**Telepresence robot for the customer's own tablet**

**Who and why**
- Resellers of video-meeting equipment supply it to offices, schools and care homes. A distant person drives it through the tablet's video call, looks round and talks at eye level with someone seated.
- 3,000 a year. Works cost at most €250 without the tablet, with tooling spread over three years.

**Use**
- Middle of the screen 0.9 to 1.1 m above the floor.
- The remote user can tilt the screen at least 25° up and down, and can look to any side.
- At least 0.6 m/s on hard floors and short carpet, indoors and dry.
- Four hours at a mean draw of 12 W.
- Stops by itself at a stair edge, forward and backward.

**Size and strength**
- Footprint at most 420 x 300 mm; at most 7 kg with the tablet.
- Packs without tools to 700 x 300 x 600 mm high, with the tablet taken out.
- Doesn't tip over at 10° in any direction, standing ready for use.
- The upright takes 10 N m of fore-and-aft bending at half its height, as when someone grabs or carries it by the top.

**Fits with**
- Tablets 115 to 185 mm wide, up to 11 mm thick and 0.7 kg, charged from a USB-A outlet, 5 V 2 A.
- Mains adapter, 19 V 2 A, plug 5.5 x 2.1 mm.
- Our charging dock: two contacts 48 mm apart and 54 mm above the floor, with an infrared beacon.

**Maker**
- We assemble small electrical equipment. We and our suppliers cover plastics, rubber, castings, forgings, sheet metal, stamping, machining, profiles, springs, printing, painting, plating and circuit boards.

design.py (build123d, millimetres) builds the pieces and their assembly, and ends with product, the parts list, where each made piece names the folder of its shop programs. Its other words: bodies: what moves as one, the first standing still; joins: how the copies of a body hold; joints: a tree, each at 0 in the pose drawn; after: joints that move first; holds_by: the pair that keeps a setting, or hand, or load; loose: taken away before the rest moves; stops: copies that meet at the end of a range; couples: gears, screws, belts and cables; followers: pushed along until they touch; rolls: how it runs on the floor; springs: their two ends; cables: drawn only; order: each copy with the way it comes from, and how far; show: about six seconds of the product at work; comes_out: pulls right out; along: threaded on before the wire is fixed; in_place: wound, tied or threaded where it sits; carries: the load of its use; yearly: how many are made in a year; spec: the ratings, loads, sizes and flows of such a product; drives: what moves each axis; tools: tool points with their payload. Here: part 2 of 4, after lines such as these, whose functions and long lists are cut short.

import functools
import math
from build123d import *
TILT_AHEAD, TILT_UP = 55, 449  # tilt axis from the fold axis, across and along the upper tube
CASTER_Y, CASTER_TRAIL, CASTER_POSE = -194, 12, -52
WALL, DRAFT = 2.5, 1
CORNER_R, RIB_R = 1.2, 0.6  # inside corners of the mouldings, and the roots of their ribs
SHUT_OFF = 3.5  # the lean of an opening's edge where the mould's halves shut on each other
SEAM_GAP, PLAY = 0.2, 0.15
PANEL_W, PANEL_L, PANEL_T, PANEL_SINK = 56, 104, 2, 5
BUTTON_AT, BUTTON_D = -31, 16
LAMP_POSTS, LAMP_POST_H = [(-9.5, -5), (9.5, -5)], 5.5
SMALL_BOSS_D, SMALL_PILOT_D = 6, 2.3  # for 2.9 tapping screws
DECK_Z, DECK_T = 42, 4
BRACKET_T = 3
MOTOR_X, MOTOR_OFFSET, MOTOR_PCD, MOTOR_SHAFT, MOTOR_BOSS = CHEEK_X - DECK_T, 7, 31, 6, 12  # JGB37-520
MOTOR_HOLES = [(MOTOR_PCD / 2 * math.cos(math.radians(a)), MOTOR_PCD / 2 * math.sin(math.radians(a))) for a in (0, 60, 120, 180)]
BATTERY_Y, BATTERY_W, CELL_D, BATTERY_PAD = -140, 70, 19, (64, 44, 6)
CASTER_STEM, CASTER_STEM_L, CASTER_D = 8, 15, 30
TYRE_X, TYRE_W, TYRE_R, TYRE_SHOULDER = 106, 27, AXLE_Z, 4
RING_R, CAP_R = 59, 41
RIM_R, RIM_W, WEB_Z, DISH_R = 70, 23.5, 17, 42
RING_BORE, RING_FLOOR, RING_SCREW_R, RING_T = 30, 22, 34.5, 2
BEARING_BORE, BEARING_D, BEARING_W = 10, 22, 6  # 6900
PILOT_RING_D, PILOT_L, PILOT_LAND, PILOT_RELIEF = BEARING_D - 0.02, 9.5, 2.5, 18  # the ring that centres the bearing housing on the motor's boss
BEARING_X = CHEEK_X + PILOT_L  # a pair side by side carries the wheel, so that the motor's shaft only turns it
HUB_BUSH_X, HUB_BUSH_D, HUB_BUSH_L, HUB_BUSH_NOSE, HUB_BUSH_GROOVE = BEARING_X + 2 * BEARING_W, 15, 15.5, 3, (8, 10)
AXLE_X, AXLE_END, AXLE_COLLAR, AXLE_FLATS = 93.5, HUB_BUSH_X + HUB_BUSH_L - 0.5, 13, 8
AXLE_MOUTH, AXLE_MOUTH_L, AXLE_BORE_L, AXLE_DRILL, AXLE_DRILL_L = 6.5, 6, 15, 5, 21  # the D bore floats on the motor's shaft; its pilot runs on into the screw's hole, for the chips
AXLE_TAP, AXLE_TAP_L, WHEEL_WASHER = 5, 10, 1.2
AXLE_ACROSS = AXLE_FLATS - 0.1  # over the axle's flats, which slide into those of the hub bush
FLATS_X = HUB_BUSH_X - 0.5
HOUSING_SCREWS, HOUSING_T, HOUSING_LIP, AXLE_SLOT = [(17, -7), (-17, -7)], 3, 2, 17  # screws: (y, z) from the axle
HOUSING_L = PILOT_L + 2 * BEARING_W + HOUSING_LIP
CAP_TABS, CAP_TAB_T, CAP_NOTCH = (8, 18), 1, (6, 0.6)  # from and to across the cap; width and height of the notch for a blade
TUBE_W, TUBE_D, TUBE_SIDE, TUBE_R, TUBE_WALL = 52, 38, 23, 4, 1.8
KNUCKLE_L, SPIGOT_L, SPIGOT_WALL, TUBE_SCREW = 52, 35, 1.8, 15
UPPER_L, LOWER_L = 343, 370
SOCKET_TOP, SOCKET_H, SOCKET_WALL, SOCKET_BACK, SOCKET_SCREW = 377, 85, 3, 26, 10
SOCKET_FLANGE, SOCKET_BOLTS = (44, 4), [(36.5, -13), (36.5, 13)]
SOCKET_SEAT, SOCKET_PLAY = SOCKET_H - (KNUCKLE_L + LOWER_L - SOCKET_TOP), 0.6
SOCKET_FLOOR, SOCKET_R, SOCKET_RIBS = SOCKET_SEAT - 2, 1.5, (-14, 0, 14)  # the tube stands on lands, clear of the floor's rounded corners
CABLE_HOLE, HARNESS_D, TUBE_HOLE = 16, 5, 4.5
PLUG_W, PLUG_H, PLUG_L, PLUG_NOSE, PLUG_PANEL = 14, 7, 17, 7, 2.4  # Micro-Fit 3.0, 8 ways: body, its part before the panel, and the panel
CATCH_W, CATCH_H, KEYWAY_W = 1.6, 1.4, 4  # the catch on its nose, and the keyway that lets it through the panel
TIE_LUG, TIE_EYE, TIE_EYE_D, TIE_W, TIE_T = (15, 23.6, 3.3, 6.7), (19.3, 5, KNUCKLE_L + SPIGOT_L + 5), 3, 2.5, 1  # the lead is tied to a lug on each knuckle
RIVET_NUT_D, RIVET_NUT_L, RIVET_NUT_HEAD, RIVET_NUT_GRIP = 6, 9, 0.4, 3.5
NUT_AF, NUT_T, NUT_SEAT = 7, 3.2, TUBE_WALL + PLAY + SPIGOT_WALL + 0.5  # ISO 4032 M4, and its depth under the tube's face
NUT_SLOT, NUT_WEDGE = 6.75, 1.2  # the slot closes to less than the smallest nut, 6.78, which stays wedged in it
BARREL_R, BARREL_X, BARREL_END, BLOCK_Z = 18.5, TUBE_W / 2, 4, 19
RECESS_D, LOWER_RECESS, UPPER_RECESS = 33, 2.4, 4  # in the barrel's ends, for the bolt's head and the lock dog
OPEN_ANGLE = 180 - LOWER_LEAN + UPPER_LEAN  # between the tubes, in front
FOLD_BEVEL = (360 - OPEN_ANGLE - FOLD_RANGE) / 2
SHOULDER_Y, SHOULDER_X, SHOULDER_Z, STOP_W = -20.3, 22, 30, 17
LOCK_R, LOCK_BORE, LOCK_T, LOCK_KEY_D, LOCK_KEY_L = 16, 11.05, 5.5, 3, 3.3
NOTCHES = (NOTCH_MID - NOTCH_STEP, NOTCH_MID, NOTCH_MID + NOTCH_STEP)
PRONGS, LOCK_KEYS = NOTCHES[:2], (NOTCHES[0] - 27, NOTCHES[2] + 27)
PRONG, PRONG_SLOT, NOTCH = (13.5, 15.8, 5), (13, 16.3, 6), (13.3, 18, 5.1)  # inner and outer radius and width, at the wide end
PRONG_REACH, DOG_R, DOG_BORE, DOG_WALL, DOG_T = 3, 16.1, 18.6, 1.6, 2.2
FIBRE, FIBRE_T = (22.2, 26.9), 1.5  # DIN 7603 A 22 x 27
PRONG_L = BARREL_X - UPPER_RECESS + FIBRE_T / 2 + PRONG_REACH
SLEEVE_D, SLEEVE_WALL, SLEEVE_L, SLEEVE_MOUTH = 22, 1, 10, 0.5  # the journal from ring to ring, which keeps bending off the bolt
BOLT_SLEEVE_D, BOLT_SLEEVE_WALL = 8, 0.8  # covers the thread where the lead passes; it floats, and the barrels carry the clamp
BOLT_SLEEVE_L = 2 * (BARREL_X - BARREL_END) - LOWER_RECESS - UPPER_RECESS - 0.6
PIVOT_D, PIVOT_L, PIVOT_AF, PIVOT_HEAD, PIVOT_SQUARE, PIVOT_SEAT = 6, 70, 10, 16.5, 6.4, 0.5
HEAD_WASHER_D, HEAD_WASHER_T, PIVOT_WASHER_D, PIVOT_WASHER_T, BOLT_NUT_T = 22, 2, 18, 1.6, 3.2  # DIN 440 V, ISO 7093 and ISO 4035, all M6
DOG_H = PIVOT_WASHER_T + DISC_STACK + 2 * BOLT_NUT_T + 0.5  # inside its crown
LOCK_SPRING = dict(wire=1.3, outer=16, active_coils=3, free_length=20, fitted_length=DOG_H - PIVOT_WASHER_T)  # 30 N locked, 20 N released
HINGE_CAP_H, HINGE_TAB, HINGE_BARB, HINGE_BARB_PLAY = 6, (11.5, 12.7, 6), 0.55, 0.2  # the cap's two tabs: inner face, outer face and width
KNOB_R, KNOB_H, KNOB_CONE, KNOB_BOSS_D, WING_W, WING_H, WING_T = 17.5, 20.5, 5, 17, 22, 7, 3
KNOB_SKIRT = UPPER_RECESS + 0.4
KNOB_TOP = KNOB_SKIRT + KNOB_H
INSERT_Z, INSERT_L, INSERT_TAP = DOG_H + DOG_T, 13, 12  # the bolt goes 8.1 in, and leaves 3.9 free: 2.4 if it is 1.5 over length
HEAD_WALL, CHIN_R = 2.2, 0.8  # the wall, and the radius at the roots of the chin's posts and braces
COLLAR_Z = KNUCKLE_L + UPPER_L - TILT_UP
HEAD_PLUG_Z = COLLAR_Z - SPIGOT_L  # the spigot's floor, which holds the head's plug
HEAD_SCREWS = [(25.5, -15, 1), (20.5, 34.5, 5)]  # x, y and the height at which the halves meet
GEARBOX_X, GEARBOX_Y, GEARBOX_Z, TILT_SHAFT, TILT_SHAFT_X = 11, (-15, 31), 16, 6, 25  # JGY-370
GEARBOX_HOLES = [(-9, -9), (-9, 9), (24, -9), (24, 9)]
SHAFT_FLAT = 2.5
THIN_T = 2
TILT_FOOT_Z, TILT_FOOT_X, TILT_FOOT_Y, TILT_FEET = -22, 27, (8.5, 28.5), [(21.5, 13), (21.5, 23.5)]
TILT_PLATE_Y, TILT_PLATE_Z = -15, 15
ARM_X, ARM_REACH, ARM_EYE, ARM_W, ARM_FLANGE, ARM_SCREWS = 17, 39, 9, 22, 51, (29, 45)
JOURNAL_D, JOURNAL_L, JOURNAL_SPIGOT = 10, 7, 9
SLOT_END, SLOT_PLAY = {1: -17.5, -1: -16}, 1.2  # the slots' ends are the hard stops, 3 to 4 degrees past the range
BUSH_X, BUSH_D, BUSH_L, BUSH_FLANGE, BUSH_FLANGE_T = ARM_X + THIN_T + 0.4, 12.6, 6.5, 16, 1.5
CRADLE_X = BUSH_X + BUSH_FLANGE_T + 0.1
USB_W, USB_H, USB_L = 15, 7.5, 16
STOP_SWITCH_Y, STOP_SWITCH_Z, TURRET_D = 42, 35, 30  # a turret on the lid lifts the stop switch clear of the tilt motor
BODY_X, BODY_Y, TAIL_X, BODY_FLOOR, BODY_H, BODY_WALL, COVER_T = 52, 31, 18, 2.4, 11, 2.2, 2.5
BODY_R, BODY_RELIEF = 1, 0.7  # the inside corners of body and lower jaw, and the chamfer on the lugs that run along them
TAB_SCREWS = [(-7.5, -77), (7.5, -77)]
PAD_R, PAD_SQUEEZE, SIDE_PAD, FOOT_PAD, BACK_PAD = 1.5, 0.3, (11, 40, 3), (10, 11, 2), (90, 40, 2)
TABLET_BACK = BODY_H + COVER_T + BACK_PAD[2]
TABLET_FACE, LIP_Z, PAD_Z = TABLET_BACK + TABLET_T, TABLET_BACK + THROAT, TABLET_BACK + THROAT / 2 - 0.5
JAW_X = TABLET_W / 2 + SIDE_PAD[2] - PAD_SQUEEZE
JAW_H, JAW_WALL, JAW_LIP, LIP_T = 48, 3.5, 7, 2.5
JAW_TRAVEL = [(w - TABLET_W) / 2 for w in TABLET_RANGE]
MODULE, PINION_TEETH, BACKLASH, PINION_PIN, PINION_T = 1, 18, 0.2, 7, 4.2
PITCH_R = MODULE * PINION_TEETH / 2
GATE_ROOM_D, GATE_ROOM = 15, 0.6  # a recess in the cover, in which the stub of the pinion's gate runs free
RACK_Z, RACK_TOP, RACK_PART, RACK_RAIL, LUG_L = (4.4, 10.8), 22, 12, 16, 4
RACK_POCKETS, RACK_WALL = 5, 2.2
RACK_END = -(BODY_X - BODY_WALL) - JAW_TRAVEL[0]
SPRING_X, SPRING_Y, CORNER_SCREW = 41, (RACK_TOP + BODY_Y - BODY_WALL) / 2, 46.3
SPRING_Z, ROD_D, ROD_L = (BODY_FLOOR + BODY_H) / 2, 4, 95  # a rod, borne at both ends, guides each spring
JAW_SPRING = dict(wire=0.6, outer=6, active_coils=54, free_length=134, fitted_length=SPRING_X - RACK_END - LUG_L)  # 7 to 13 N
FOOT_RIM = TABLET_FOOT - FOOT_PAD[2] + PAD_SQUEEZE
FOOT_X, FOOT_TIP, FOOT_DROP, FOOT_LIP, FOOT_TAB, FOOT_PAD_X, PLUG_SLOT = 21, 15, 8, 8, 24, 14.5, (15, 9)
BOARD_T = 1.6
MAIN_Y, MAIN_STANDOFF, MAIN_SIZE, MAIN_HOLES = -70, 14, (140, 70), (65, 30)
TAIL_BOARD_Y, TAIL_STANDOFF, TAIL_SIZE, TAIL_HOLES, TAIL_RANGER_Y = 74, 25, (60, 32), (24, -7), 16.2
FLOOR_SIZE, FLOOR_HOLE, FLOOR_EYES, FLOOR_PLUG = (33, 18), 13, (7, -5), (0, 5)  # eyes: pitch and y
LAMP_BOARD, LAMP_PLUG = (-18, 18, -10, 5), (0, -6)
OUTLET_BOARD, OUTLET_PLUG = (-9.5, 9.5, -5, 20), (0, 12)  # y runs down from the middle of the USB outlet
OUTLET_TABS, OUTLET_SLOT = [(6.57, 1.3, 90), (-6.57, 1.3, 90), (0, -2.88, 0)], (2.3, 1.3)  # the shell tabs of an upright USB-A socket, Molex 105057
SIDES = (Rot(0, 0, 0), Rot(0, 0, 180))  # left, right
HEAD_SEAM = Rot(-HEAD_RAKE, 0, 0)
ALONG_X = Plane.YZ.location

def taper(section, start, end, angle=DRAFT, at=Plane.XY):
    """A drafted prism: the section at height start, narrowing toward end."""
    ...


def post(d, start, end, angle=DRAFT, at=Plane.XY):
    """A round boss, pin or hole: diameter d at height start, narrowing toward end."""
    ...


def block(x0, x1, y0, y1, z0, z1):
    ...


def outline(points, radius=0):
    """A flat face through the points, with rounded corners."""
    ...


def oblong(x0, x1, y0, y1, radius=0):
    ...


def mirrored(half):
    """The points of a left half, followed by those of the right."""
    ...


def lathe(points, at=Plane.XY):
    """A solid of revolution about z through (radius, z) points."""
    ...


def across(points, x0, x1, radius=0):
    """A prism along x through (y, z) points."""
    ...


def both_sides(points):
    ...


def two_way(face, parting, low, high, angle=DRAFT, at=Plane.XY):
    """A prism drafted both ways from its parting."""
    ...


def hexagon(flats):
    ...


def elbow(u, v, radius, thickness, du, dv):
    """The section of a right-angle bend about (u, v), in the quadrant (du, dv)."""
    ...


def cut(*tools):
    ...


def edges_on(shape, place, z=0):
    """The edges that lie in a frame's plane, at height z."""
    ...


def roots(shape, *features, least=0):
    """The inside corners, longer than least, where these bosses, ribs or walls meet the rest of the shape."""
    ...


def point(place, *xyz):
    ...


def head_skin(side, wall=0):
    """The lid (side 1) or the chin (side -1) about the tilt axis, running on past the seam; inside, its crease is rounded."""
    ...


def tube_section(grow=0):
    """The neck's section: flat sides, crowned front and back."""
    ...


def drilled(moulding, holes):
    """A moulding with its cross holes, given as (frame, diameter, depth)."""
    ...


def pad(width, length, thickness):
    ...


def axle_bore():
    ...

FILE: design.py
def make_axle():
    seat, length, r, mouth = BEARING_X - AXLE_X, AXLE_END - AXLE_X, BEARING_BORE / 2, AXLE_MOUTH / 2
    with BuildPart() as axle:
        add(lathe([(0, 0), (AXLE_COLLAR / 2 - 0.5, 0), (AXLE_COLLAR / 2, 0.5), (AXLE_COLLAR / 2, seat), (r, seat), (r, length - 0.5), (r - 0.5, length), (0, length)]))
        drill = AXLE_DRILL / 2
        cut(lathe([(0, 0), (mouth + 0.4, 0), (mouth, 0.4), (mouth, AXLE_MOUTH_L), (drill, AXLE_MOUTH_L + 0.3), (drill, AXLE_DRILL_L), (0, AXLE_DRILL_L + 0.9)]))
        cut(taper(axle_bore(), 0, AXLE_BORE_L, 0))
        tap, drill, end = AXLE_TAP / 2, 2.1, length - AXLE_TAP_L
        cut(lathe([(0, length), (tap, length), (tap, end), (drill, end), (drill, end - 3), (0, end - 3.75)]))
        cut(*(side * block(AXLE_ACROSS / 2, 8, -8, 8, FLATS_X - AXLE_X, length) for side in SIDES))
    return axle.part


def make_pilot_ring():
    """Centres the housing on the motor's boss, and holds the bearings against its lip."""
    r, bore, relief = PILOT_RING_D / 2, MOTOR_BOSS / 2, PILOT_RELIEF / 2
    with BuildPart() as ring:
        add(lathe([(bore + 0.3, 0), (r, 0), (r, PILOT_L - 0.4), (r - 0.4, PILOT_L), (relief, PILOT_L), (relief, PILOT_LAND), (bore, PILOT_LAND), (bore, 0.3)]))
    return ring.part


def housing_screw_spots():
    return [(-z, y) for y, z in HOUSING_SCREWS]


def make_bearing_housing():
    r, floor = BEARING_D / 2, HOUSING_L - HOUSING_LIP
    with BuildPart() as housing:
        add(post(2 * r + 5.8, 0, HOUSING_L))
        for x, y in housing_screw_spots():
            with BuildSketch(mode=Mode.PRIVATE) as ear:
                SlotCenterPoint((0.8 * x, 0.8 * y), (x, y), 9)
            add(taper(ear.sketch, 0, HOUSING_T))
        cut(lathe([(0, 0), (r + 0.4, 0), (r, 0.4), (r, floor), (7.5, floor), (7.5, HOUSING_L), (0, HOUSING_L)]))
        with Locations(*housing_screw_spots()):
            Hole(1.8)
    return housing.part


def hub_bush_blank():
    r, nose, (low, high) = HUB_BUSH_D / 2, AXLE_COLLAR / 2, HUB_BUSH_GROOVE
    return lathe([(0, 0), (nose - 0.3, 0), (nose, 0.3), (nose, HUB_BUSH_NOSE), (r, HUB_BUSH_NOSE), (r, low), (nose, low), (nose, high), (r, high), (r, HUB_BUSH_L), (0, HUB_BUSH_L)])


def hub_bush_bore():
    return (Face(Wire.make_circle(BEARING_BORE / 2 + 0.02)) & oblong(-AXLE_FLATS / 2 - 0.02, AXLE_FLATS / 2 + 0.02, -8, 8)).face()


def make_hub_bush():
    """Knurled and moulded into the hub: the wheel screw clamps it to the bearings, steel on steel, and its flats take the torque."""
    with BuildPart() as bush:
        add(hub_bush_blank())
        cut(taper(hub_bush_bore(), 0, HUB_BUSH_L, 0))
    return bush.part


def rim_profile():
    return [(RIM_R, 0), (RIM_R - 0.4, RIM_W)]


@functools.cache
def make_hub():
    bush, floor = HUB_BUSH_X - TYRE_X, WEB_Z - WALL
    nose, top = bush + HUB_BUSH_NOSE, bush + HUB_BUSH_L - 0.5
    with BuildPart() as hub:
        add(lathe([(0, floor), (DISH_R + WALL - 0.1, floor), (DISH_R + WALL, RIM_W - WALL), (RIM_R - WALL - 0.4, RIM_W - WALL), (RIM_R - WALL, 0), *rim_profile(),
                   (DISH_R, RIM_W), (DISH_R - 0.2, WEB_Z), (0, WEB_Z)]))
        add([post(HUB_BUSH_D + 2 * WALL, floor, nose), post(HUB_BUSH_D + 2 * WALL, WEB_Z, top)])
        fillet(roots(hub.part, hub.part), CORNER_R)
        fillet([hub.edges().sort_by_distance(corner)[0] for corner in ((-DISH_R, 0, RIM_W), (-DISH_R - WALL, 0, floor))], CORNER_R + WALL)
        rib = taper(oblong(5, RIM_R - 1.3, -0.85, 0.85), RIM_W - 2, 6, 0.5).cut(post(2 * DISH_R + WALL, WEB_Z - 1, RIM_W, 0), post(BEARING_D + 14, 5, nose + 0.5, 20))
        ribs = [Rot(0, 0, 30 + 60 * k) * rib for k in range(6)]
        add(ribs)
        fillet(roots(hub.part, *ribs, least=10), RIB_R)
        with PolarLocations(RING_SCREW_R, 3):
            add(post(SMALL_BOSS_D + 0.3, WEB_Z, RING_FLOOR))
            cut(post(SMALL_PILOT_D, RING_FLOOR, floor, 0.8))
        cut(Pos(0, 0, bush) * hub_bush_blank())
    return hub.part


def make_tyre():
    with BuildPart() as tyre:
        with BuildSketch(Plane.XZ) as section:
            Polygon((TYRE_R, 0), (TYRE_R, TYRE_W), (RING_R + 0.4, TYRE_W), (RING_R + 0.2, RIM_W), *rim_profile()[::-1], align=None)
            fillet(section.vertices().group_by(Axis.X)[-1], TYRE_SHOULDER)
        revolve(axis=Axis.Z)
    return tyre.part


def make_wheel_ring():
    face, dish = TYRE_W, CAP_R - 2.5
    with BuildPart() as ring:
        add(lathe([(RING_BORE, RING_FLOOR), (dish + RING_T, RING_FLOOR), (dish + RING_T + 0.1, face - RING_T), (RING_R - 1.5, face - RING_T), (RING_R - 1.4, RIM_W), (RING_R, RIM_W),
                   (RING_R - 0.1, face - 0.5), (RING_R - 0.6, face), (dish, face), (dish - 0.1, RING_FLOOR + RING_T), (RING_BORE + 0.5, RING_FLOOR + RING_T), (RING_BORE, RING_FLOOR + RING_T - 0.8)]))
        with PolarLocations(RING_SCREW_R, 3):
            Hole(1.6)
    return ring.part


def make_wheel_cap():
    """Four tabs hold it. Their barbs have a return face of 35 degrees, so that a blade in the notch prises it off for the wheel screw."""
    under, skirt, tip = TYRE_W, RING_BORE - 0.1, RING_FLOOR - 2.5
    (near, far), (notch, lift) = CAP_TABS, CAP_NOTCH
    with BuildPart() as cap:
        add(lathe([(0, under), (CAP_R, under), (CAP_R, under + 0.8), (CAP_R - 1.5, under + 2), (0, under + 2)]))
        ring = lathe([(skirt - CAP_TAB_T, under), (skirt - CAP_TAB_T + 0.1, tip), (skirt - 0.2, tip), (skirt + 0.5, RING_FLOOR - 1.1), (skirt + 0.5, RING_FLOOR - 0.7), (skirt, RING_FLOOR), (skirt + 0.05, under)])
        add([tab for side in SIDES for tab in (ring & side * taper(oblong(near, far, -CAP_R, CAP_R), under, tip)).solids()])
        cut(taper(oblong(-notch / 2, notch / 2, CAP_R - 4, CAP_R + 1), under, under + lift, 5))
    return cap.part


# ================================================================ neck
def tube_screw_places(z, grow=0, rear=True):
    """Frames on the front, both sides and the back of the tube's section, z pointing out."""
    faces = [(TUBE_D / 2, 0), (TUBE_W / 2, 90), (TUBE_W / 2, -90), (TUBE_D / 2, 180)][:4 if rear else 3]
    return [Pos(0, 0, z) * Rot(0, 0, turn) * Rot(90, 0, 0) * Pos(0, 0, reach + grow) for reach, turn in faces]


def tube(length, holes):
    with BuildPart() as neck:
        with BuildSketch():
            add(tube_section())
            add(tube_section(-TUBE_WALL), mode=Mode.SUBTRACT)
        extrude(amount=length)
        cut(*(post(d, -4, 1, 0, place) for place, d in holes))
    return neck.part


def lower_tube_holes():
    foot = tube_screw_places(SOCKET_H - SOCKET_SEAT - SOCKET_SCREW, rear=False)
    return [(place, RIVET_NUT_D) for place in foot] + [(place, TUBE_HOLE) for place in tube_screw_places(LOWER_L - TUBE_SCREW)]


def upper_tube_holes():
    return [(place, TUBE_HOLE) for z in (TUBE_SCREW, UPPER_L - TUBE_SCREW) for place in tube_screw_places(z)]


def make_lower_tube():
    return tube(LOWER_L, lower_tube_holes())


def make_upper_tube():
    return tube(UPPER_L, upper_tube_holes())


def socket_section(grow):
    """The tube's front, run back to a square rear."""
    half, side, back = TUBE_W / 2 + grow, TUBE_SIDE / 2 + 0.7 * grow, SOCKET_BACK - SOCKET_WALL - 0.5 + grow
    corners = [(half, -side), (half, back), (-half, back), (-half, -side)]
    face = Face(Wire([Edge.make_three_point_arc((-half, -side), (0, -TUBE_D / 2 - grow), (half, -side)), *(Edge.make_line(a, b) for a, b in zip(corners, corners[1:]))]))
    return face.fillet_2d(TUBE_R + min(grow, 0.5), face.vertices())


def socket_screw_places():
    return tube_screw_places(SOCKET_H - SOCKET_SCREW, SOCKET_WALL + 0.6, rear=False)


def plug_cutout(face):
    """The opening for a panel plug and its catch, in a floor whose outer face lies at that height"""
    w, h, key = PLUG_W / 2 + 0.1, PLUG_H / 2 + 0.1, KEYWAY_W / 2
    return taper(outline(mirrored([(w, -h), (w, h), (key, h), (key, h + CATCH_H + 0.3)])), face - PLUG_PANEL, face + PLUG_PANEL, 0)


def socket_moulding():
    half, thick = SOCKET_FLANGE
    with BuildPart() as socket:
        add(taper(socket_section(SOCKET_WALL + 1.25), 0, SOCKET_H, 0.5))
        add(taper(oblong(-half, half, -20, 20, 5), 0, thick))
        rooms = taper(socket_section(SOCKET_PLAY), SOCKET_H, SOCKET_FLOOR, 0.5), taper(socket_section(1), 0, SOCKET_FLOOR - PLUG_PANEL, 0.5)
        cut(*rooms)
        fillet(roots(socket.part, *rooms), SOCKET_R)
        fillet(roots(socket.part, socket.part), 1)
        ribs = [taper(oblong(x - 1.3, x + 1.3, 11, SOCKET_BACK - 1.5), SOCKET_FLOOR - 1, SOCKET_H - 1, 0.5) for x in SOCKET_RIBS]
        add([rib - taper(tube_section(SOCKET_PLAY), SOCKET_H, SOCKET_SEAT, 0.5) for rib in ribs])
        fillet(roots(socket.part, *ribs, least=20), RIB_R)
        add([taper(oblong(x - 1.3, x + 1.3, -TUBE_D / 2, -11), SOCKET_FLOOR - 1, SOCKET_SEAT, 0.5) for x in SOCKET_RIBS[::2]])
        cut(plug_cutout(SOCKET_FLOOR), *(post(5.5, 0, thick, 0, Pos(*at)) for at in both_sides(SOCKET_BOLTS)))
    return socket.part


def socket_holes():
    return [(place, TUBE_HOLE, 5) for place in socket_screw_places()]


def make_neck_socket():
    return drilled(socket_moulding(), socket_holes())


def spigot_room(mouth, end, screws):
    """The hollow of a spigot. On each wall a pair of rails takes a nut, which is pressed in from the mouth to the height of the screws."""
    room = taper(tube_section(-TUBE_WALL - PLAY - SPIGOT_WALL), mouth, end, 0.5)
    room = room.fillet(SPIGOT_WALL / 2, edges_on(room, Location(), end))
    face, half = 0.2 - NUT_SEAT, NUT_SLOT / 2 + (mouth + 1 - screws) * math.tan(math.radians(NUT_WEDGE))
    rails = taper(oblong(-half - 1.7, half + 1.7, face - NUT_T - 1.9, 0), end - 1, mouth + 1, 0.5)
    slot = taper(oblong(-9, 9, face - NUT_T - 0.45, face), mouth + 1, screws - 2.7, 0.5) & taper(oblong(-half, half, -20, 5), mouth + 1, screws - 2.7, NUT_WEDGE)
    rails = rails.cut(slot, taper(oblong(-2.8, 2.8, face - 6, face), mouth + 1, end - 1, 0.5))
    return room.cut(*(Pos(*point(place, 0, 0, 0)[:2]) * Rot(0, 0, turn) * rails for place, turn in zip(tube_screw_places(0), (180, -90, 90, 0))))


def spigot_holes(z, place=Location()):
    return [(place * hole, TUBE_HOLE, SPIGOT_WALL + 1) for hole in tube_screw_places(z, -TUBE_WALL - PLAY)]


def knuckle_side(wall=0):
    """A knuckle's block seen along the fold axis: flat under the barrel, bevelled at the back."""
    slope, shift = math.tan(math.radians(FOLD_BEVEL)), wall / math.cos(math.radians(FOLD_BEVEL))
    top = KNUCKLE_L + SPIGOT_L + 10
    return outline([(-30, BLOCK_Z + wall), ((BLOCK_Z + wall) * slope - shift, BLOCK_Z + wall), (top * slope - shift, top), (-30, top)])


def knuckle_room():
    """The hollow that opens toward the tube, and the cable's way from it into the barrel."""
    room = spigot_room(KNUCKLE_L + SPIGOT_L, BLOCK_Z, KNUCKLE_L + TUBE_SCREW) & taper(knuckle_side(WALL), -30, 30, 0, Plane.YZ)
    return room + taper(oblong(-16.7, 0.8 - LOCK_T, -7.5, 6, 1), BLOCK_Z + 6, 8, 0.6)


def round_barrel(angles):
    """Turns about the fold axis, to these angles from the tube and to those opposite."""
    return [Rot(0, 0, 90 - angle - half) for angle in angles for half in (0, 180)]


def lock_bars(size, angles, start, end, draft=0.5, radius=0.6):
    """Prongs, or the slots and notches for them, along the fold axis."""
    inner, outer, width = size
    return [turn * taper(oblong(inner, outer, -width / 2, width / 2, radius), start, end, draft) for turn in round_barrel(angles)]


def prong_slots():
    """Along the upper barrel's bore and through its end wall, narrowing toward the dog"""
    return [ALONG_X * slot for slot in lock_bars(PRONG_SLOT, PRONGS, 0, UPPER_RECESS - BARREL_X, radius=0.8)]


def tab_slots():
    """Through the lower knuckle's end wall, for the hinge cap"""
    (inner, outer, width), floor = HINGE_TAB, LOWER_RECESS - BARREL_X
    return [ALONG_X * side * taper(oblong(inner - 0.7, outer + 0.12, -width / 2 - 0.3, width / 2 + 0.3), floor, floor + BARREL_END, 0.5) for side in SIDES]


def tie_lug():
    """A rib that runs on past the spigot's mouth"""
    return taper(oblong(*TIE_LUG), BLOCK_Z + 1, TIE_EYE[2] + 4, 0.5)


def barrel_room(recess):
    keys = [post(LOCK_KEY_D, -LOCK_T - 1, LOCK_KEY_L - LOCK_T, 0, ALONG_X * turn * Pos(LOCK_R + 0.1, 0)) for turn in round_barrel(LOCK_KEYS)]
    seat = post(2 * LOCK_R + 0.3, 0, -LOCK_T, 0.5, ALONG_X).cut(*keys)
    return seat + post(2 * LOCK_R - 3, -LOCK_T, recess + BARREL_END - BARREL_X, 1, ALONG_X)


def knuckle(recess, extras, pockets=(), seats=()):
    """Half of the hinge: a spigot, a block and one half of the barrel, on -x."""
    top = KNUCKLE_L + SPIGOT_L
    with BuildPart() as half:
        add(taper(tube_section(), 0, KNUCKLE_L, 0) & two_way(knuckle_side(), 0, -30, 30, 0.6, Plane.YZ))
        add(taper(tube_section(-TUBE_WALL - PLAY), KNUCKLE_L, top, 0))
        chamfer(half.faces().sort_by(Axis.Z)[-1].edges(), 0.6)
        add(post(2 * BARREL_R, -0.2, -BARREL_X, 0.6, ALONG_X))
        web = outline([(-9.8, 10), (4.7, 10), (9.8, BLOCK_Z + 1), (-9.8, BLOCK_Z + 1)])
        add([taper(web, -0.2, 4 - BARREL_X, 0.6, Plane.YZ), *extras])
        cut(barrel_room(recess), knuckle_room(), post(RECESS_D, -BARREL_X, recess - BARREL_X, DRAFT, ALONG_X))
        add([tie_lug(), *seats])
        cut(post(PIVOT_D + 0.6, 0, -BARREL_X - 1, 0.3, ALONG_X), *pockets)
    return half.part


def lower_knuckle_moulding():
    ledge = outline([(SHOULDER_Y, BLOCK_Z), (-12, BLOCK_Z), (-12, SHOULDER_Z + 3), (SHOULDER_Y, SHOULDER_Z)])
    shoulder = two_way(ledge, 0, -SHOULDER_X, SHOULDER_X, 0.6, Plane.YZ) & taper(tube_section(-SHOULDER_Y - TUBE_D / 2 - 0.3), 0, KNUCKLE_L, 0)
    floor, half = LOWER_RECESS - BARREL_X, PIVOT_SQUARE / 2 + 0.15
    square = taper(oblong(-half, half, -half, half, 0.6), floor - PIVOT_SEAT, floor + BARREL_END, 0.6, Plane.YZ)
    return knuckle(LOWER_RECESS, [shoulder], [square, *tab_slots()], [post(HEAD_WASHER_D - 3, floor, floor - PIVOT_SEAT, DRAFT, ALONG_X)])


def upper_knuckle_moulding():
    lug = outline([(SHOULDER_Y + 0.5, BLOCK_Z), (-15.5, BLOCK_Z), (-11, 14), (-15, 10), (SHOULDER_Y + 0.5, BLOCK_Z - 3)])
    stop = Rot(180 - OPEN_ANGLE, 0, 0).inverse() * taper(lug, -0.2, -STOP_W, 0.6, Plane.YZ).mirror(Plane.XY)
    return knuckle(UPPER_RECESS, [stop], prong_slots())


def knuckle_screw_holes():
    return spigot_holes(KNUCKLE_L + TUBE_SCREW)


def knuckle_holes():
    return [*knuckle_screw_holes(), (Pos(*TIE_EYE) * Rot(-90, 0, 0) * Pos(0, 0, 1), TIE_EYE_D, 3)]


def make_lower_knuckle():
    return drilled(lower_knuckle_moulding(), knuckle_holes())


def make_upper_knuckle():
    return drilled(upper_knuckle_moulding(), knuckle_holes())


def make_lock_ring():
    """Keyed into its knuckle; its face rubs on the fibre ring, and its notches take the dog's prongs."""
    face = -FIBRE_T / 2
    with BuildPart() as ring:
        add(post(2 * LOCK_R, face, -LOCK_T))
        cut(post(2 * LOCK_BORE + 0.3, -LOCK_T, face, 1.8))
        cut(*(post(LOCK_KEY_D + 0.3, -LOCK_T, LOCK_KEY_L + 0.2 - LOCK_T, 1.5, turn * Pos(LOCK_R + 0.1, 0)) for turn in round_barrel(LOCK_KEYS)))
        cut(*lock_bars(NOTCH, NOTCHES, -LOCK_T, face, 1.5))
    return ring.part

def make_lock_dog():
    """The knob presses its flange onto the upper knuckle, and the spring in its crown lifts it out as the knob is undone."""
    floor, bore, hole = UPPER_RECESS - BARREL_X, DOG_BORE / 2, PIVOT_D / 2 + 0.25
    with BuildPart() as dog:
        add(lathe([(hole, floor - DOG_H), (bore - 0.3, floor - DOG_H), (bore, floor), (DOG_R, floor), (DOG_R - 0.05, floor - DOG_T), (bore + DOG_WALL, floor - DOG_T),
                   (bore + DOG_WALL - 0.2, floor - DOG_H - DOG_T), (hole + 0.08, floor - DOG_H - DOG_T)]))
        corners = [(bore - 0.3, floor - DOG_H), (bore + DOG_WALL, floor - DOG_T)]
        fillet([edge for edge in dog.edges().filter_by(GeomType.CIRCLE) if min(math.dist((edge.radius, edge.arc_center.Z), corner) for corner in corners) < 0.01], 0.5)
        add(lock_bars(PRONG, PRONGS, floor, floor + PRONG_L))
        chamfer(dog.edges().group_by(Axis.Z)[-1], 0.3)
    return dog.part


def make_lock_spring():
    return coil(LOCK_SPRING)


def make_hinge_sleeve():
    """Its mouths are chamfered, since the lead runs through it."""
    with BuildPart() as journal:
        with BuildSketch():
            Circle(SLEEVE_D / 2)
            Circle(SLEEVE_D / 2 - SLEEVE_WALL, mode=Mode.SUBTRACT)
        extrude(amount=SLEEVE_L / 2, both=True)
        chamfer(journal.edges().filter_by(GeomType.CIRCLE).group_by(SortBy.RADIUS)[0], SLEEVE_MOUTH)
    return journal.part


def make_bolt_sleeve():
    with BuildPart() as cover:
        with BuildSketch():
            Circle(BOLT_SLEEVE_D / 2)
            Circle(BOLT_SLEEVE_D / 2 - BOLT_SLEEVE_WALL, mode=Mode.SUBTRACT)
        extrude(amount=BOLT_SLEEVE_L)
    return cover.part


def make_hinge_cap():
    """Two tabs reach through the knuckle's end wall and hook behind it; each springs in by 0.45, a strain of 1.8 %."""
    r, inner = BARREL_R - 0.2, HINGE_CAP_H - 1.5
    (back, face, width), ledge = HINGE_TAB, -LOWER_RECESS - BARREL_END - HINGE_BARB_PLAY
    barb, tip = face + HINGE_BARB, ledge - 2.4
    with BuildPart() as cap:
        add(post(2 * r, 0, HINGE_CAP_H))
        fillet(cap.edges().sort_by(Axis.Z)[-1], 1)
        cut(post(2 * r - 4, 0, inner))
        hook = outline([(back, inner), (back + 0.12, tip), (face - 0.3, tip), (barb, ledge - 0.4), (barb, ledge), (face, ledge), (face, 0), (barb + 0.1, 0), (barb + 0.2, inner)])
        tab = taper(hook, -width, width, 0, Plane.XZ) & taper(oblong(0, r, -width / 2, width / 2), inner, tip, 0.5)
        add([side * tab for side in SIDES])
    return cap.part


def insert_blank():
    """The outside of the knob's insert: a hexagon with a groove round its middle"""
    groove = post(2 * PIVOT_AF, INSERT_L / 2 - 1, INSERT_L / 2 + 1, 0) - post(PIVOT_AF - 1.4, 0, INSERT_L, 0)
    return taper(hexagon(PIVOT_AF), 0, INSERT_L, 0) - groove


def make_lock_knob():
    """Moulded over its insert, whose mouth bears on the dog's crown; z = 0 is the floor of the knuckle's recess."""
    skirt, top, ceiling = KNOB_SKIRT, KNOB_TOP, KNOB_TOP - 2
    with BuildPart() as knob:
        add(post(2 * KNOB_R, skirt, top, 1.5))
        chamfer(knob.edges().sort_by(Axis.Z)[-1], KNOB_CONE)
        wing = outline([(-WING_W / 2, top - 1), (WING_W / 2, top - 1), (WING_W / 2 - 0.5, top + WING_H), (0.5 - WING_W / 2, top + WING_H)], 0)
        add(taper(wing, -3, 3, 0, Plane.XZ) & taper(oblong(-20, 20, -WING_T / 2, WING_T / 2), top - 1, top + WING_H))
        fillet(knob.edges().filter_by(Axis.Y).group_by(Axis.Z)[-1], 2)
        add(post(KNOB_BOSS_D, top, INSERT_Z + INSERT_L + 1.6, 25))
        cut(lathe([(0, skirt), (KNOB_R - 2, skirt), (KNOB_R - 2.4, top - KNOB_CONE - 1), (KNOB_R - KNOB_CONE - 1.4, ceiling), (0, ceiling)]))
        add(taper(hexagon(PIVOT_AF + 4), ceiling, INSERT_Z + 0.3, 0.5))
        cut(Pos(0, 0, INSERT_Z) * insert_blank())
    return knob.part


def coil(spring):
    with BuildPart() as envelope:
        with BuildSketch():
            Circle(spring["outer"] / 2)
            Circle(spring["outer"] / 2 - spring["wire"], mode=Mode.SUBTRACT)
        extrude(amount=spring["fitted_length"])
    return envelope.part


# ================================================================ head; built about the tilt axis, z along the upper tube
def beyond_head_seam(side):
    """All that lies past the seam, seen from the lid (1) or the chin (-1)."""
    return HEAD_SEAM * block(-100, 100, -100, 150, *sorted((0, -200 * side)))


def arm_slots(side):
    slot = taper(oblong(ARM_X - SLOT_PLAY, ARM_X + THIN_T + SLOT_PLAY, -40, SLOT_END[side]), -5 * side, 40 * side, 0.5)
    return [slot, slot.mirror(Plane.YZ)]


def cradles(side):
    """Ribs that take half of each bush."""
    rib = taper(oblong(CRADLE_X - 0.4, CRADLE_X + 3, -8, 8), 42 * side, -2 * side, 0.5) & HEAD_SEAM * head_skin(side, HEAD_WALL / 2)
    rib -= beyond_head_seam(side)
    return [rib, rib.mirror(Plane.YZ)]


def braces(side):
    """Tie the cradles to the side walls"""
    tie = taper(oblong(CRADLE_X + 1, 36, 5.8, 7.9), 42 * side, -2 * side, 0.5)
    return [tie, tie.mirror(Plane.YZ)]


def webs(side, half):
    """Tie the front screw bosses to the side walls."""
    x, y, z = HEAD_SCREWS[0]
    tie = taper(oblong(x + 1.5, 40, y - half, y + half), 42 * side, z, 0.8)
    return [tie, tie.mirror(Plane.YZ)]


def head_wells(grow=0):
    return [post(6.6 + 2 * grow, -45, z - HEAD_WALL + grow, 0.5, Pos(x, y)) for x, y, z in both_sides(HEAD_SCREWS)]


def collar(grow=0):
    return taper(tube_section(grow + 0.6), COLLAR_Z + 35, COLLAR_Z - grow, 1, Pos(0, TILT_AHEAD))


@functools.cache
def make_head_lid():
    with BuildPart() as lid:
        add(HEAD_SEAM * head_skin(1))
        turret, middle = TURRET_D / 2, Pos(0, STOP_SWITCH_Y)
        add(lathe([(0, 18), (turret + 0.3, 18), (turret, STOP_SWITCH_Z - 1), (turret - 1, STOP_SWITCH_Z), (0, STOP_SWITCH_Z)], middle))
        bosses = [post(SMALL_BOSS_D + 1, 40, z, 0.9, Pos(x, y)) for x, y, z in both_sides(HEAD_SCREWS)]
        cut(beyond_head_seam(1))
        cut((HEAD_SEAM * head_skin(1, HEAD_WALL)).cut(*bosses, *webs(1, 1.8), *braces(1)))
        fillet(roots(lid.part, *bosses[2:], *braces(1)), RIB_R)
        add(cradles(1))
        cut(post(TURRET_D - 4, 20, STOP_SWITCH_Z - PANEL_T, 0.5, middle), post(BUTTON_D + 0.2, 20, STOP_SWITCH_Z + 1, 0, middle))
        cut(*arm_slots(1), post(BUSH_D, -BUSH_X - BUSH_L - 0.5, BUSH_X + BUSH_L + 0.5, 0, ALONG_X))
        cut(*(post(SMALL_PILOT_D + 0.1, z - 2, z + 23, 0.6, Pos(x, y)) & HEAD_SEAM * head_skin(1, HEAD_WALL - 0.3) for x, y, z in both_sides(HEAD_SCREWS)))
    return lid.part


def usb_notch():
    half = USB_W / 2 + 0.15 + (USB_H + 2) * math.tan(math.radians(SHUT_OFF))
    return taper(oblong(-half, half, 75, 130), 2, -USB_H - 0.05, SHUT_OFF, HEAD_SEAM)


def head_base_moulding():
    neck, end = Pos(0, TILT_AHEAD), HEAD_PLUG_Z
    with BuildPart() as base:
        add(taper(tube_section(-TUBE_WALL - 0.1), COLLAR_Z, end, 0.7, neck))
        chamfer(base.faces().sort_by(Axis.Z)[0].edges(), 0.5)
        add([HEAD_SEAM * head_skin(-1), collar()])
        posts = [post(10, -45, z, 0.8, Pos(x, y)) for x, y, z in both_sides(HEAD_SCREWS)]
        cut(beyond_head_seam(-1).cut(*posts))
        posts += [post(SMALL_BOSS_D + 0.8, -45, TILT_FOOT_Z, 1, Pos(x, y)) for x, y in TILT_FEET]
        cut((HEAD_SEAM * head_skin(-1, HEAD_WALL) + collar(-HEAD_WALL)).cut(*posts, *webs(-1, 3.6), *braces(-1)))
        fillet(roots(base.part, *posts[2:], *braces(-1)), CHIN_R)
        fillet(roots(base.part, collar(-HEAD_WALL)), CHIN_R)
        add(cradles(-1))
        cut(neck * spigot_room(COLLAR_Z + 3, end + PLUG_PANEL, COLLAR_Z - TUBE_SCREW), neck * plug_cutout(end))
        cut(*arm_slots(-1), post(BUSH_D, -BUSH_X - BUSH_L - 0.5, BUSH_X + BUSH_L + 0.5, 0, ALONG_X))
        cut(*head_wells(), *(post(3.2, z - 4, z + 3, 0, Pos(x, y)) for x, y, z in both_sides(HEAD_SCREWS)))
        cut(*(post(SMALL_PILOT_D + 0.1, TILT_FOOT_Z, TILT_FOOT_Z - 13, 0.7, Pos(x, y)) for x, y in TILT_FEET))
        cut(usb_notch())
    return base.part


def head_holes():
    return spigot_holes(COLLAR_Z - TUBE_SCREW, Pos(0, TILT_AHEAD))


def make_head_base():
    return drilled(head_base_moulding(), head_holes())


def tilt_plate_outline(root):
    (front, rear), low = TILT_FOOT_Y, -TILT_PLATE_Z
    return [(front, root), (rear, root), (rear, TILT_PLATE_Z), (TILT_PLATE_Y, TILT_PLATE_Z), (TILT_PLATE_Y, low), (front, low)]


def tilt_plate_holes():
    return [(0, 0, 8), *((y, z, 3.4) for y, z in GEARBOX_HOLES)]


def make_tilt_bracket():
    t, x = THIN_T, GEARBOX_X
    with BuildPart() as bracket:
        add(across(tilt_plate_outline(TILT_FOOT_Z + 2 * t), x, x + t))
        add(taper(elbow(x + 2 * t, TILT_FOOT_Z + 2 * t, t, t, -1, -1), -TILT_FOOT_Y[1], -TILT_FOOT_Y[0], 0, Plane.XZ))
        add(block(x + 2 * t, TILT_FOOT_X, *TILT_FOOT_Y, TILT_FOOT_Z, TILT_FOOT_Z + t))
        cut(*(post(d, x, x + t, 0, Pos(0, y, z) * ALONG_X) for y, z, d in tilt_plate_holes()))
        cut(*(post(3.4, TILT_FOOT_Z, TILT_FOOT_Z + t, 0, Pos(*at)) for at in TILT_FEET))
    return bracket.part


def flatted(d, flat):
    """A round face with a flat toward -x."""
    return (Face(Wire.make_circle(d / 2)) & oblong(-flat, d, -d, d)).face()


def arm_web(root):
    """The tilt arm's web from its eye forward to root."""
    corners = [(0, ARM_EYE), (-28, ARM_W / 2), (root, ARM_W / 2), (root, -ARM_W / 2), (-28, -ARM_W / 2), (0, -ARM_EYE)]
    return Face(Wire([Edge.make_three_point_arc(corners[-1], (ARM_EYE, 0), corners[0]), *(Edge.make_line(a, b) for a, b in zip(corners, corners[1:]))]))


def journal_bore():
    return flatted(TILT_SHAFT + 0.04, SHAFT_FLAT + 0.02)


def make_tilt_journal():
    """Welded into the arm: its long D bore takes the motor's torque, and its outside runs in the bush."""
    r, spigot = JOURNAL_D / 2, JOURNAL_SPIGOT / 2
    with BuildPart() as journal:
        add(lathe([(0, -THIN_T), (spigot - 0.3, -THIN_T), (spigot, 0.3 - THIN_T), (spigot, 0), (r, 0), (r, JOURNAL_L - 0.5), (r - 0.5, JOURNAL_L), (0, JOURNAL_L)]))
        cut(taper(journal_bore(), -THIN_T, JOURNAL_L, 0))
    return journal.part


def make_tilt_arm():
    t = THIN_T
    with BuildPart() as arm:
        add(taper(arm_web(2 * t - ARM_REACH), ARM_X, ARM_X + t, 0, Plane.YZ))
        add(taper(elbow(ARM_X + 2 * t, 2 * t - ARM_REACH, t, t, -1, -1), -ARM_W / 2, ARM_W / 2, 0))
        add(block(ARM_X + 2 * t, ARM_FLANGE, -ARM_REACH, t - ARM_REACH, -ARM_W / 2, ARM_W / 2))
        cut(post(JOURNAL_SPIGOT + 0.2, ARM_X, ARM_X + t, 0, ALONG_X))
        cut(*(post(3.4, ARM_REACH - t, ARM_REACH, 0, Plane.XZ.location * Pos(x, 0)) for x in ARM_SCREWS))
    return arm.part


def make_tilt_bush():
    bore, r = JOURNAL_D / 2 + 0.1, BUSH_D / 2
    with BuildPart() as bush:
        add(lathe([(bore + 0.4, 0), (BUSH_FLANGE / 2, 0), (BUSH_FLANGE / 2, BUSH_FLANGE_T), (r, BUSH_FLANGE_T), (r, BUSH_L - 0.4), (r - 0.4, BUSH_L), (bore, BUSH_L), (bore, 0.4)]))
    return bush.part


# ================================================================ clamp
def clamp_outline(grow=0, end=FOOT_RIM + 0.2):
    return outline(mirrored([(TAIL_X + grow, end), (TAIL_X + grow, -BODY_Y - grow), (BODY_X + grow, -BODY_Y - grow), (BODY_X + grow, BODY_Y + grow)]), CORNER_R if grow else 2)


def clamp_screws():
    """Through the tilt arms, through the lower jaw's tab, and beyond each rack's mouth."""
    return both_sides([(x, 0) for x in ARM_SCREWS]) + TAB_SCREWS + [(way * CORNER_SCREW, way * SPRING_Y) for way in (1, -1)]


def clamp_moulding():
    tip = PITCH_R - MODULE
    with BuildPart() as body:
        add(taper(clamp_outline(), 0, BODY_H))
        room = taper(clamp_outline(-BODY_WALL + 0.05, FOOT_RIM - 5), BODY_H, BODY_FLOOR, 0.5)
        cut(room)
        fillet(roots(body.part, room), BODY_R)
        add(post(PINION_PIN, BODY_FLOOR, BODY_H - 0.1, 0.5))
        for side in SIDES:
            add(side * taper(oblong(RACK_END + LUG_L + JAW_TRAVEL[1], BODY_X - 1, RACK_RAIL - 1.2, RACK_RAIL + 1.2), BODY_FLOOR, RACK_Z[0] - 0.15))
            add(side * taper(oblong(SPRING_X, SPRING_X + 1.9, RACK_TOP + 0.25, BODY_Y - 1), BODY_FLOOR, BODY_H - 0.1, 0.5))
            add([side * taper(oblong(*sorted((way * 12, way * (BODY_X - 1))), tip - 1.7, tip - 0.15), BODY_FLOOR, BODY_H - 0.1, 0.5) for way in (1, -1)])
            add(side * taper(oblong(-13, 13, tip - 1.7, tip - 0.15), BODY_FLOOR, RACK_Z[1] - PINION_T - 0.2, 0.5))  # the guide runs on under the pinion
            cut(side * taper(oblong(SPRING_X - 1, SPRING_X + 3, SPRING_Y - ROD_D / 2 - 0.1, SPRING_Y + ROD_D / 2 + 0.1), BODY_H, SPRING_Z - ROD_D / 2, 0.5))
            cut(side * taper(oblong(BODY_X - 4, BODY_X + 1, tip - 0.22, RACK_TOP + 0.25), BODY_H, RACK_Z[0] - 0.15, 0.5))
        with Locations((0, 0), *clamp_screws()):
            Hole(1.6)
    return body.part


def rod_holes():
    return [(side * Pos(-BODY_X, SPRING_Y, SPRING_Z) * Rot(0, -90, 0), ROD_D + 0.1, BODY_WALL + 0.5) for side in SIDES]


def make_clamp_body():
    return drilled(clamp_moulding(), rod_holes())


def make_spring_rod():
    with BuildPart() as rod:
        with BuildSketch():
            Circle(ROD_D / 2)
        extrude(amount=ROD_L)
    return rod.part


def make_clamp_cover():
    with BuildPart() as cover:
        add(taper(clamp_outline(), BODY_H, BODY_H + COVER_T, 3))
        with Locations(*clamp_screws()):
            add(post(SMALL_BOSS_D, BODY_H, BODY_FLOOR))
            chamfer(cover.edges().group_by(Axis.Z)[0], 0.3)
            cut(post(SMALL_PILOT_D + 0.05, BODY_FLOOR, BODY_H + 1, 0.8))
        cut(post(GATE_ROOM_D, BODY_H, BODY_H + GATE_ROOM, 10))
    return cover.part


def make_side_jaw():
    (back, front), outer, lip = RACK_Z, JAW_X + JAW_WALL, LIP_Z + LIP_T
    tip, root, pitch = PITCH_R - MODULE, PITCH_R + 1.25 * MODULE, math.pi * MODULE
    half = lambda y: pitch / 4 + BACKLASH / 4 + (PITCH_R - y) * math.tan(math.radians(20))
    gaps = [(k * pitch + side * half(y), y) for k in range(-5, 12) for side, y in ((-1, tip), (-1, root), (1, root), (1, tip))]
    sole, side_wall = BODY_FLOOR + 0.15, BODY_Y - BODY_WALL - 0.2  # of the lug
    front_view = [(RACK_END - 1, tip), *gaps, (JAW_X - JAW_LIP - 1, tip), (JAW_X - JAW_LIP - 1, RACK_TOP), (RACK_END + LUG_L, RACK_TOP),
                  (RACK_END + LUG_L - 0.1, side_wall), (RACK_END + BODY_RELIEF, side_wall), (RACK_END - 1, side_wall - BODY_RELIEF - 1)]
    upright = Plane.XZ.location * Pos(0, 0, -RACK_PART)
    with BuildPart() as jaw:
        rack = outline([(RACK_END, sole + BODY_RELIEF), (RACK_END + BODY_RELIEF, sole), (RACK_END + LUG_L, sole), (RACK_END + LUG_L, back), (JAW_X + 1, back), (JAW_X + 1, front), (RACK_END, front)])
        add(two_way(rack, 0, -BODY_Y, 12, 0.5, upright) & (taper(outline(front_view), 0, BODY_H, 0) + block(JAW_X - JAW_LIP - 2, outer, tip, RACK_TOP, 0, BODY_H)))
        first = RACK_END + LUG_L
        cut(across([(side_wall - BODY_RELIEF - 1, sole - 1), (BODY_Y, sole - 1), (side_wall + 1, sole + BODY_RELIEF + 1)], RACK_END - 1, first + 1))
        step = (JAW_X - first) / RACK_POCKETS
        pockets = [oblong(first + k * step + 1, first + (k + 1) * step - 1, back + RACK_WALL - 0.1, front - RACK_WALL + 0.1, 0.5) for k in range(RACK_POCKETS)]
        cut(*(taper(pocket, RACK_PART - RACK_TOP, -0.5, 0.5, upright) for pocket in pockets))
        fork = oblong(RACK_END - 1, first + 0.5, SPRING_Z - ROD_D / 2 - 0.25, SPRING_Z + ROD_D / 2 + 0.25)  # straddles the spring's rod
        cut(taper(fork, RACK_PART - BODY_Y, RACK_PART - SPRING_Y + ROD_D / 2 + 0.3, 0.5, upright))
        hook = outline([(JAW_X, back - 0.4), (outer, back - 0.4), (outer, lip - 1.5), (outer - 1.5, lip), (JAW_X - JAW_LIP, lip), (JAW_X - JAW_LIP, LIP_Z), (JAW_X, LIP_Z)], 0.8)
        ends = [(JAW_X - JAW_LIP - 1, JAW_H / 2 - 3), (JAW_X, JAW_H / 2), (outer + 1, JAW_H / 2)]
        add(two_way(hook, 0, RACK_PART - JAW_H / 2 - 1, RACK_PART + JAW_H / 2 + 1, 0.5, upright) & taper(outline([*ends, *((x, -y) for x, y in ends[::-1])]), 0, lip + 1, 0))
        cut(block(JAW_X - 1, outer + 1, -BODY_Y, ROD_D / 2 + 0.3 - SPRING_Y, 0, SPRING_Z + ROD_D / 2 + 0.3))  # lets the other jaw's rod in
    return jaw.part


def make_pinion():
    base, pressure = PITCH_R * math.cos(math.radians(20)), math.radians(20)
    involute = lambda a: math.tan(a) - a
    half = lambda r: (math.pi * MODULE / 4 - BACKLASH / 4) / PITCH_R + involute(pressure) - involute(math.acos(min(base / r, 1)))
    at = lambda r, side, k: (r * math.sin(2 * math.pi * k / PINION_TEETH + side * half(r)), r * math.cos(2 * math.pi * k / PINION_TEETH + side * half(r)))
    root, tip = PITCH_R - 1.25 * MODULE, PITCH_R + MODULE
    with BuildPart() as pinion:
        with BuildSketch(Plane.XY.offset(RACK_Z[1] - PINION_T)):
            with BuildLine():
                for k in range(PINION_TEETH):
                    for side in (-1, 1):
                        Line(at(root, side, k), at(base, side, k))
                        ThreePointArc(at(base, side, k), at(PITCH_R + 0.2, side, k), at(tip, side, k))
                    Line(at(tip, -1, k), at(tip, 1, k))
                    Line(at(root, 1, k), at(root, -1, k + 1))
            make_face()
        extrude(amount=PINION_T)
        add(post(PINION_PIN + 4, RACK_Z[1] - PINION_T, BODY_FLOOR + 0.1))
        Hole(PINION_PIN / 2 + 0.1)
    return pinion.part


def foot_section(wall):
    return taper(outline(mirrored([(FOOT_X - 1.3 * wall, 0), (FOOT_TIP - wall / 2, wall - FOOT_DROP)])), 0, 35, 0, Plane.XZ)


def lower_jaw_moulding():
    """z up from the rim that carries the pads, y from the screen toward the clamp's back."""
    front, back, inner = -LIP_Z - LIP_T, -BODY_FLOOR - 0.1, TAIL_X - BODY_WALL - 0.2
    with BuildPart() as jaw:
        add(foot_section(0) & taper(oblong(-30, 30, front, back), 0, -FOOT_DROP, 2))
        trough = (foot_section(WALL) & taper(oblong(-30, 30, -LIP_Z, back - WALL), 0, -FOOT_DROP)).solid()
        cut(trough)
        fillet(roots(jaw.part, trough), BODY_R)
        add([taper(oblong(x - 0.9, x + 0.9, -LIP_Z - 1, back - 1), 1 - FOOT_DROP, 0) for x in (-10, 10)])
        add(taper(outline(mirrored([(FOOT_X, 0), (FOOT_TIP, FOOT_LIP)])), 0, 35, 0, Plane.XZ) & taper(oblong(-30, 30, front, -LIP_Z), 0, FOOT_LIP))
        channel = outline(mirrored([(inner, back), (inner, 0.1 - BODY_H), (inner - 2.2, 0.1 - BODY_H), (inner - 2.2, back - WALL)]), BODY_R)
        add(taper(channel, 0, FOOT_TAB, 0.5))
        add(taper(channel, 0, 2 - FOOT_DROP, 0) & taper(oblong(-30, 30, front, back - 1), 0, -FOOT_DROP, 0))
        slot = -TABLET_BACK - PLUG_SLOT[1] / 2
        cut(taper(oblong(-PLUG_SLOT[0] / 2, PLUG_SLOT[0] / 2, slot - PLUG_SLOT[1] / 2, slot + PLUG_SLOT[1] / 2, 2), -FOOT_DROP, WALL - FOOT_DROP, 0))
    return jaw.part


def tab_holes():
    return [(Pos(x, -BODY_FLOOR, y - FOOT_RIM) * Rot(-90, 0, 0), SMALL_BOSS_D + 0.2, 4) for x, y in TAB_SCREWS]


def make_lower_jaw():
    return drilled(lower_jaw_moulding(), tab_holes())


def make_jaw_spring():
    return coil(JAW_SPRING)


def make_side_pad():
    return pad(*SIDE_PAD)


def make_foot_pad():
    return pad(*FOOT_PAD)


def make_back_pad():
    return pad(*BACK_PAD)


# ================================================================ boards
def board_shapes():
    """For each board its corner points, its screw holes and their diameter."""
    box = lambda w, h: mirrored([(w / 2, -h / 2), (w / 2, h / 2)])
    span = lambda x0, x1, y0, y1: [(x0, y0), (x1, y0), (x1, y1), (x0, y1)]
    return {"main": (box(*MAIN_SIZE), both_sides([MAIN_HOLES, (MAIN_HOLES[0], -MAIN_HOLES[1])]), 3.2),
            "tail": (box(*TAIL_SIZE), both_sides([TAIL_HOLES]), 3.2),
            "floor": (box(*FLOOR_SIZE), both_sides([(FLOOR_HOLE, 0)]), 2.4),
            "lamp": (span(*LAMP_BOARD), LAMP_POSTS, 2.4),
            "outlet": (span(*OUTLET_BOARD), [], 0)}


def board(name):
    corners, holes, d = board_shapes()[name]
    with BuildPart() as laminate:
        with BuildSketch():
            add(outline(corners))
            for hole in holes:
                with Locations(hole):
                    Circle(d / 2, mode=Mode.SUBTRACT)
        extrude(amount=BOARD_T)
    return laminate.part


def make_main_board():
    return board("main")


def make_tail_board():
    return board("tail")


def make_floor_board():
    return board("floor")


def make_lamp_board():
    return board("lamp")


def make_outlet_board():
    with BuildPart() as laminate:
        add(board("outlet"))
        with BuildSketch():
            for x, y, turn in OUTLET_TABS:
                with Locations((x, y)):
                    SlotOverall(*OUTLET_SLOT, rotation=turn)
        extrude(amount=BOARD_T, mode=Mode.SUBTRACT)
    return laminate.part


# ================================================================ bought parts
def solid(*adds, cuts=()):
    with BuildPart() as part:
        add(list(adds))
        if cuts:
            cut(*cuts)
    return part.part


def screw(d, length, head, height, key=0, round_head=True, pointed=False):
    """A screw on its bearing face, with a hexagon socket of size key or a cross recess."""
    r, tip = d / 2, (0.8 * d if pointed else 0.12 * d)
    land = (0.15 if key else 0.55) * height
    with BuildPart() as part:
        with BuildSketch(Plane.XZ):
            with BuildLine():
                Polyline((0.28 * head, height), (0, height), (0, -length), (0.2 * r if pointed else r - tip, -length), (r, tip - length), (r, 0), (head / 2, 0), (head / 2, land))
                if round_head:
                    SagittaArc((head / 2, land), (0.28 * head, height), -0.04 * head)
                else:
                    Polyline((head / 2, land), (head / 2, 0.9 * height), (0.45 * head, height), (0.28 * head, height))
            make_face()
        revolve(axis=Axis.Z)
        slots = [block(-a, a, -b, b, 0.4 * height, height) for a, b in ((0.25 * head, 0.12 * d), (0.12 * d, 0.25 * head))]
        cut(*([taper(hexagon(key), 0.4 * height, height, 0)] if key else slots))
    return part.part


def nut(d, flats, height):
    return solid(taper(hexagon(flats), 0, height, 0), cuts=[post(d, 0, height, 0)])


def lock_nut(d, flats, height, overall):
    """ISO 7040, with its nylon ring on top."""
    return solid(taper(hexagon(flats), 0, height, 0), lathe([(0, height), (0.47 * flats, height), (0.4 * flats, overall), (0, overall)]), cuts=[post(d, 0, overall, 0)])


def sleeve(bore, d, start, end):
    return solid(post(d, start, end, 0), cuts=[post(bore, start, end, 0)])


def wheel_motor_holes():
    return [(-MOTOR_OFFSET - z, y) for y, z in MOTOR_HOLES]


def wheel_motor():
    """JGB37-520: gearbox, motor and encoder behind the face at z = 0."""
    body = Pos(-MOTOR_OFFSET, 0)
    return solid(post(37, -24, 0, 0, body), post(33, -47, -24, 0, body), post(12, -50, -47, 0, body), post(32, -52, -50, 0, body), post(16, -58, -52, 0, body),
                 block(-28, -16, -6, 6, -57, -52), post(MOTOR_BOSS - 0.03, 0, 6, 0),
                 cuts=[post(MOTOR_SHAFT + 0.06, -18, 6, 0), *(post(3, -5, 0, 0, Pos(*at)) for at in wheel_motor_holes())])


def wheel_motor_shaft():
    return solid(post(MOTOR_SHAFT - 0.02, -17.9, 21, 0), cuts=[block(-4, -SHAFT_FLAT, -4, 4, 8, 21)])


def tilt_motor():
    """JGY-370: a worm gearbox about the tilt axis, its motor behind it."""
    can = Plane.ZX.location
    return solid(across([(y, side * GEARBOX_Z) for y, side in zip((*GEARBOX_Y, *GEARBOX_Y[::-1]), (-1, -1, 1, 1))], -GEARBOX_X, GEARBOX_X, 3),
                 post(24.4, GEARBOX_Y[1] + 0.5, 62, 0, can), post(18, GEARBOX_Y[1], 63, 0, can),
                 cuts=[post(TILT_SHAFT + 0.06, -GEARBOX_X, GEARBOX_X, 0, ALONG_X),
                       *(post(3, side * GEARBOX_X, side * (GEARBOX_X - 6), 0, Pos(0, y, z) * ALONG_X) for y, z in GEARBOX_HOLES for side in (1, -1))])


def tilt_shaft():
    return solid(post(TILT_SHAFT, -TILT_SHAFT_X, TILT_SHAFT_X, 0, ALONG_X), cuts=[block(*sorted((side * GEARBOX_X, side * 30)), -4, -SHAFT_FLAT, -4, 4) for side in (1, -1)])


def potentiometer():
    return solid(across([(-13, -13), (6, -13), (6, 13), (-13, 13)], -GEARBOX_X - 1.5, -GEARBOX_X, 3), post(17, -GEARBOX_X - 4.5, -GEARBOX_X, 0, ALONG_X),
                 cuts=[post(10.1, -20, 0, 0, ALONG_X), *(post(3.2, -20, 0, 0, Pos(0, y, z) * ALONG_X) for y, z in GEARBOX_HOLES[:2])])


def potentiometer_rotor():
    return solid(post(10, -GEARBOX_X - 4.5, -GEARBOX_X - 0.2, 0, ALONG_X), cuts=[taper(journal_bore(), -20, 0, 0, Plane.YZ)])


def caster_stem():
    return solid(taper(hexagon(14), DECK_Z - 2, DECK_Z, 0), lathe([(0, 33), (6, 33), (6, 34), (4, 34), (CASTER_STEM / 2, DECK_Z + CASTER_STEM_L), (0, DECK_Z + CASTER_STEM_L)]))


def caster_fork():
    r = CASTER_D / 2
    leg = [(-8, 36), (3, 26), (CASTER_TRAIL - 5, r - 5), (CASTER_TRAIL + 5, r - 5), (CASTER_TRAIL + 4, 28), (8, 36)]
    return solid(post(25, 34.1, 39.95, 0), across(leg, 6.5, 8, 3), across(leg, -8, -6.5, 3),
                 post(4, -8, 8, 0, Pos(0, CASTER_TRAIL, r) * ALONG_X),
                 *(post(6, side * 8, side * 9, 0, Pos(0, CASTER_TRAIL, r) * ALONG_X) for side in (1, -1)), cuts=[post(8.1, 30, 40, 0)])


def caster_wheel():
    r = CASTER_D / 2
    half = [(2.05, 6.3), (5, 6.3), (5, 5), (r - 4, 5), (r - 4, 6), (r - 2, 6), (r, 3)]
    return solid(lathe([*half, *((a, -b) for a, b in half[::-1])]))


def battery():
    """Six 18650 cells, three by two, in a shrink sleeve."""
    with BuildPart() as pack:
        add(taper(oblong(-1.5 * CELL_D, 1.5 * CELL_D, 0, 2 * CELL_D, CELL_D / 2), -BATTERY_W / 2, BATTERY_W / 2, 0, Plane.YZ))
        fillet([edge for end in pack.faces().filter_by(Axis.X) for edge in end.edges()], 2.5)
    return pack.part


def grommet():
    r, t = CABLE_HOLE / 2, BRACKET_T
    return solid(lathe([(r - 2.5, 1.5), (r + 0.4, 1.5), (r + 1.2, 0), (r, 0), (r, -t), (r + 1.2, -t), (r + 0.4, -t - 1.5), (r - 2.5, -t - 1.5)]))


def rivet_nut():
    """A thin-head rivet nut; the bulge that setting raises behind the wall is left out"""
    r, head, grip = RIVET_NUT_D / 2, RIVET_NUT_HEAD, -RIVET_NUT_GRIP
    return solid(lathe([(2.2, head), (r + 0.5, head), (r + 0.5, 0), (r, 0), (r, -RIVET_NUT_L), (2, -RIVET_NUT_L), (2, grip), (2.2, grip)]))
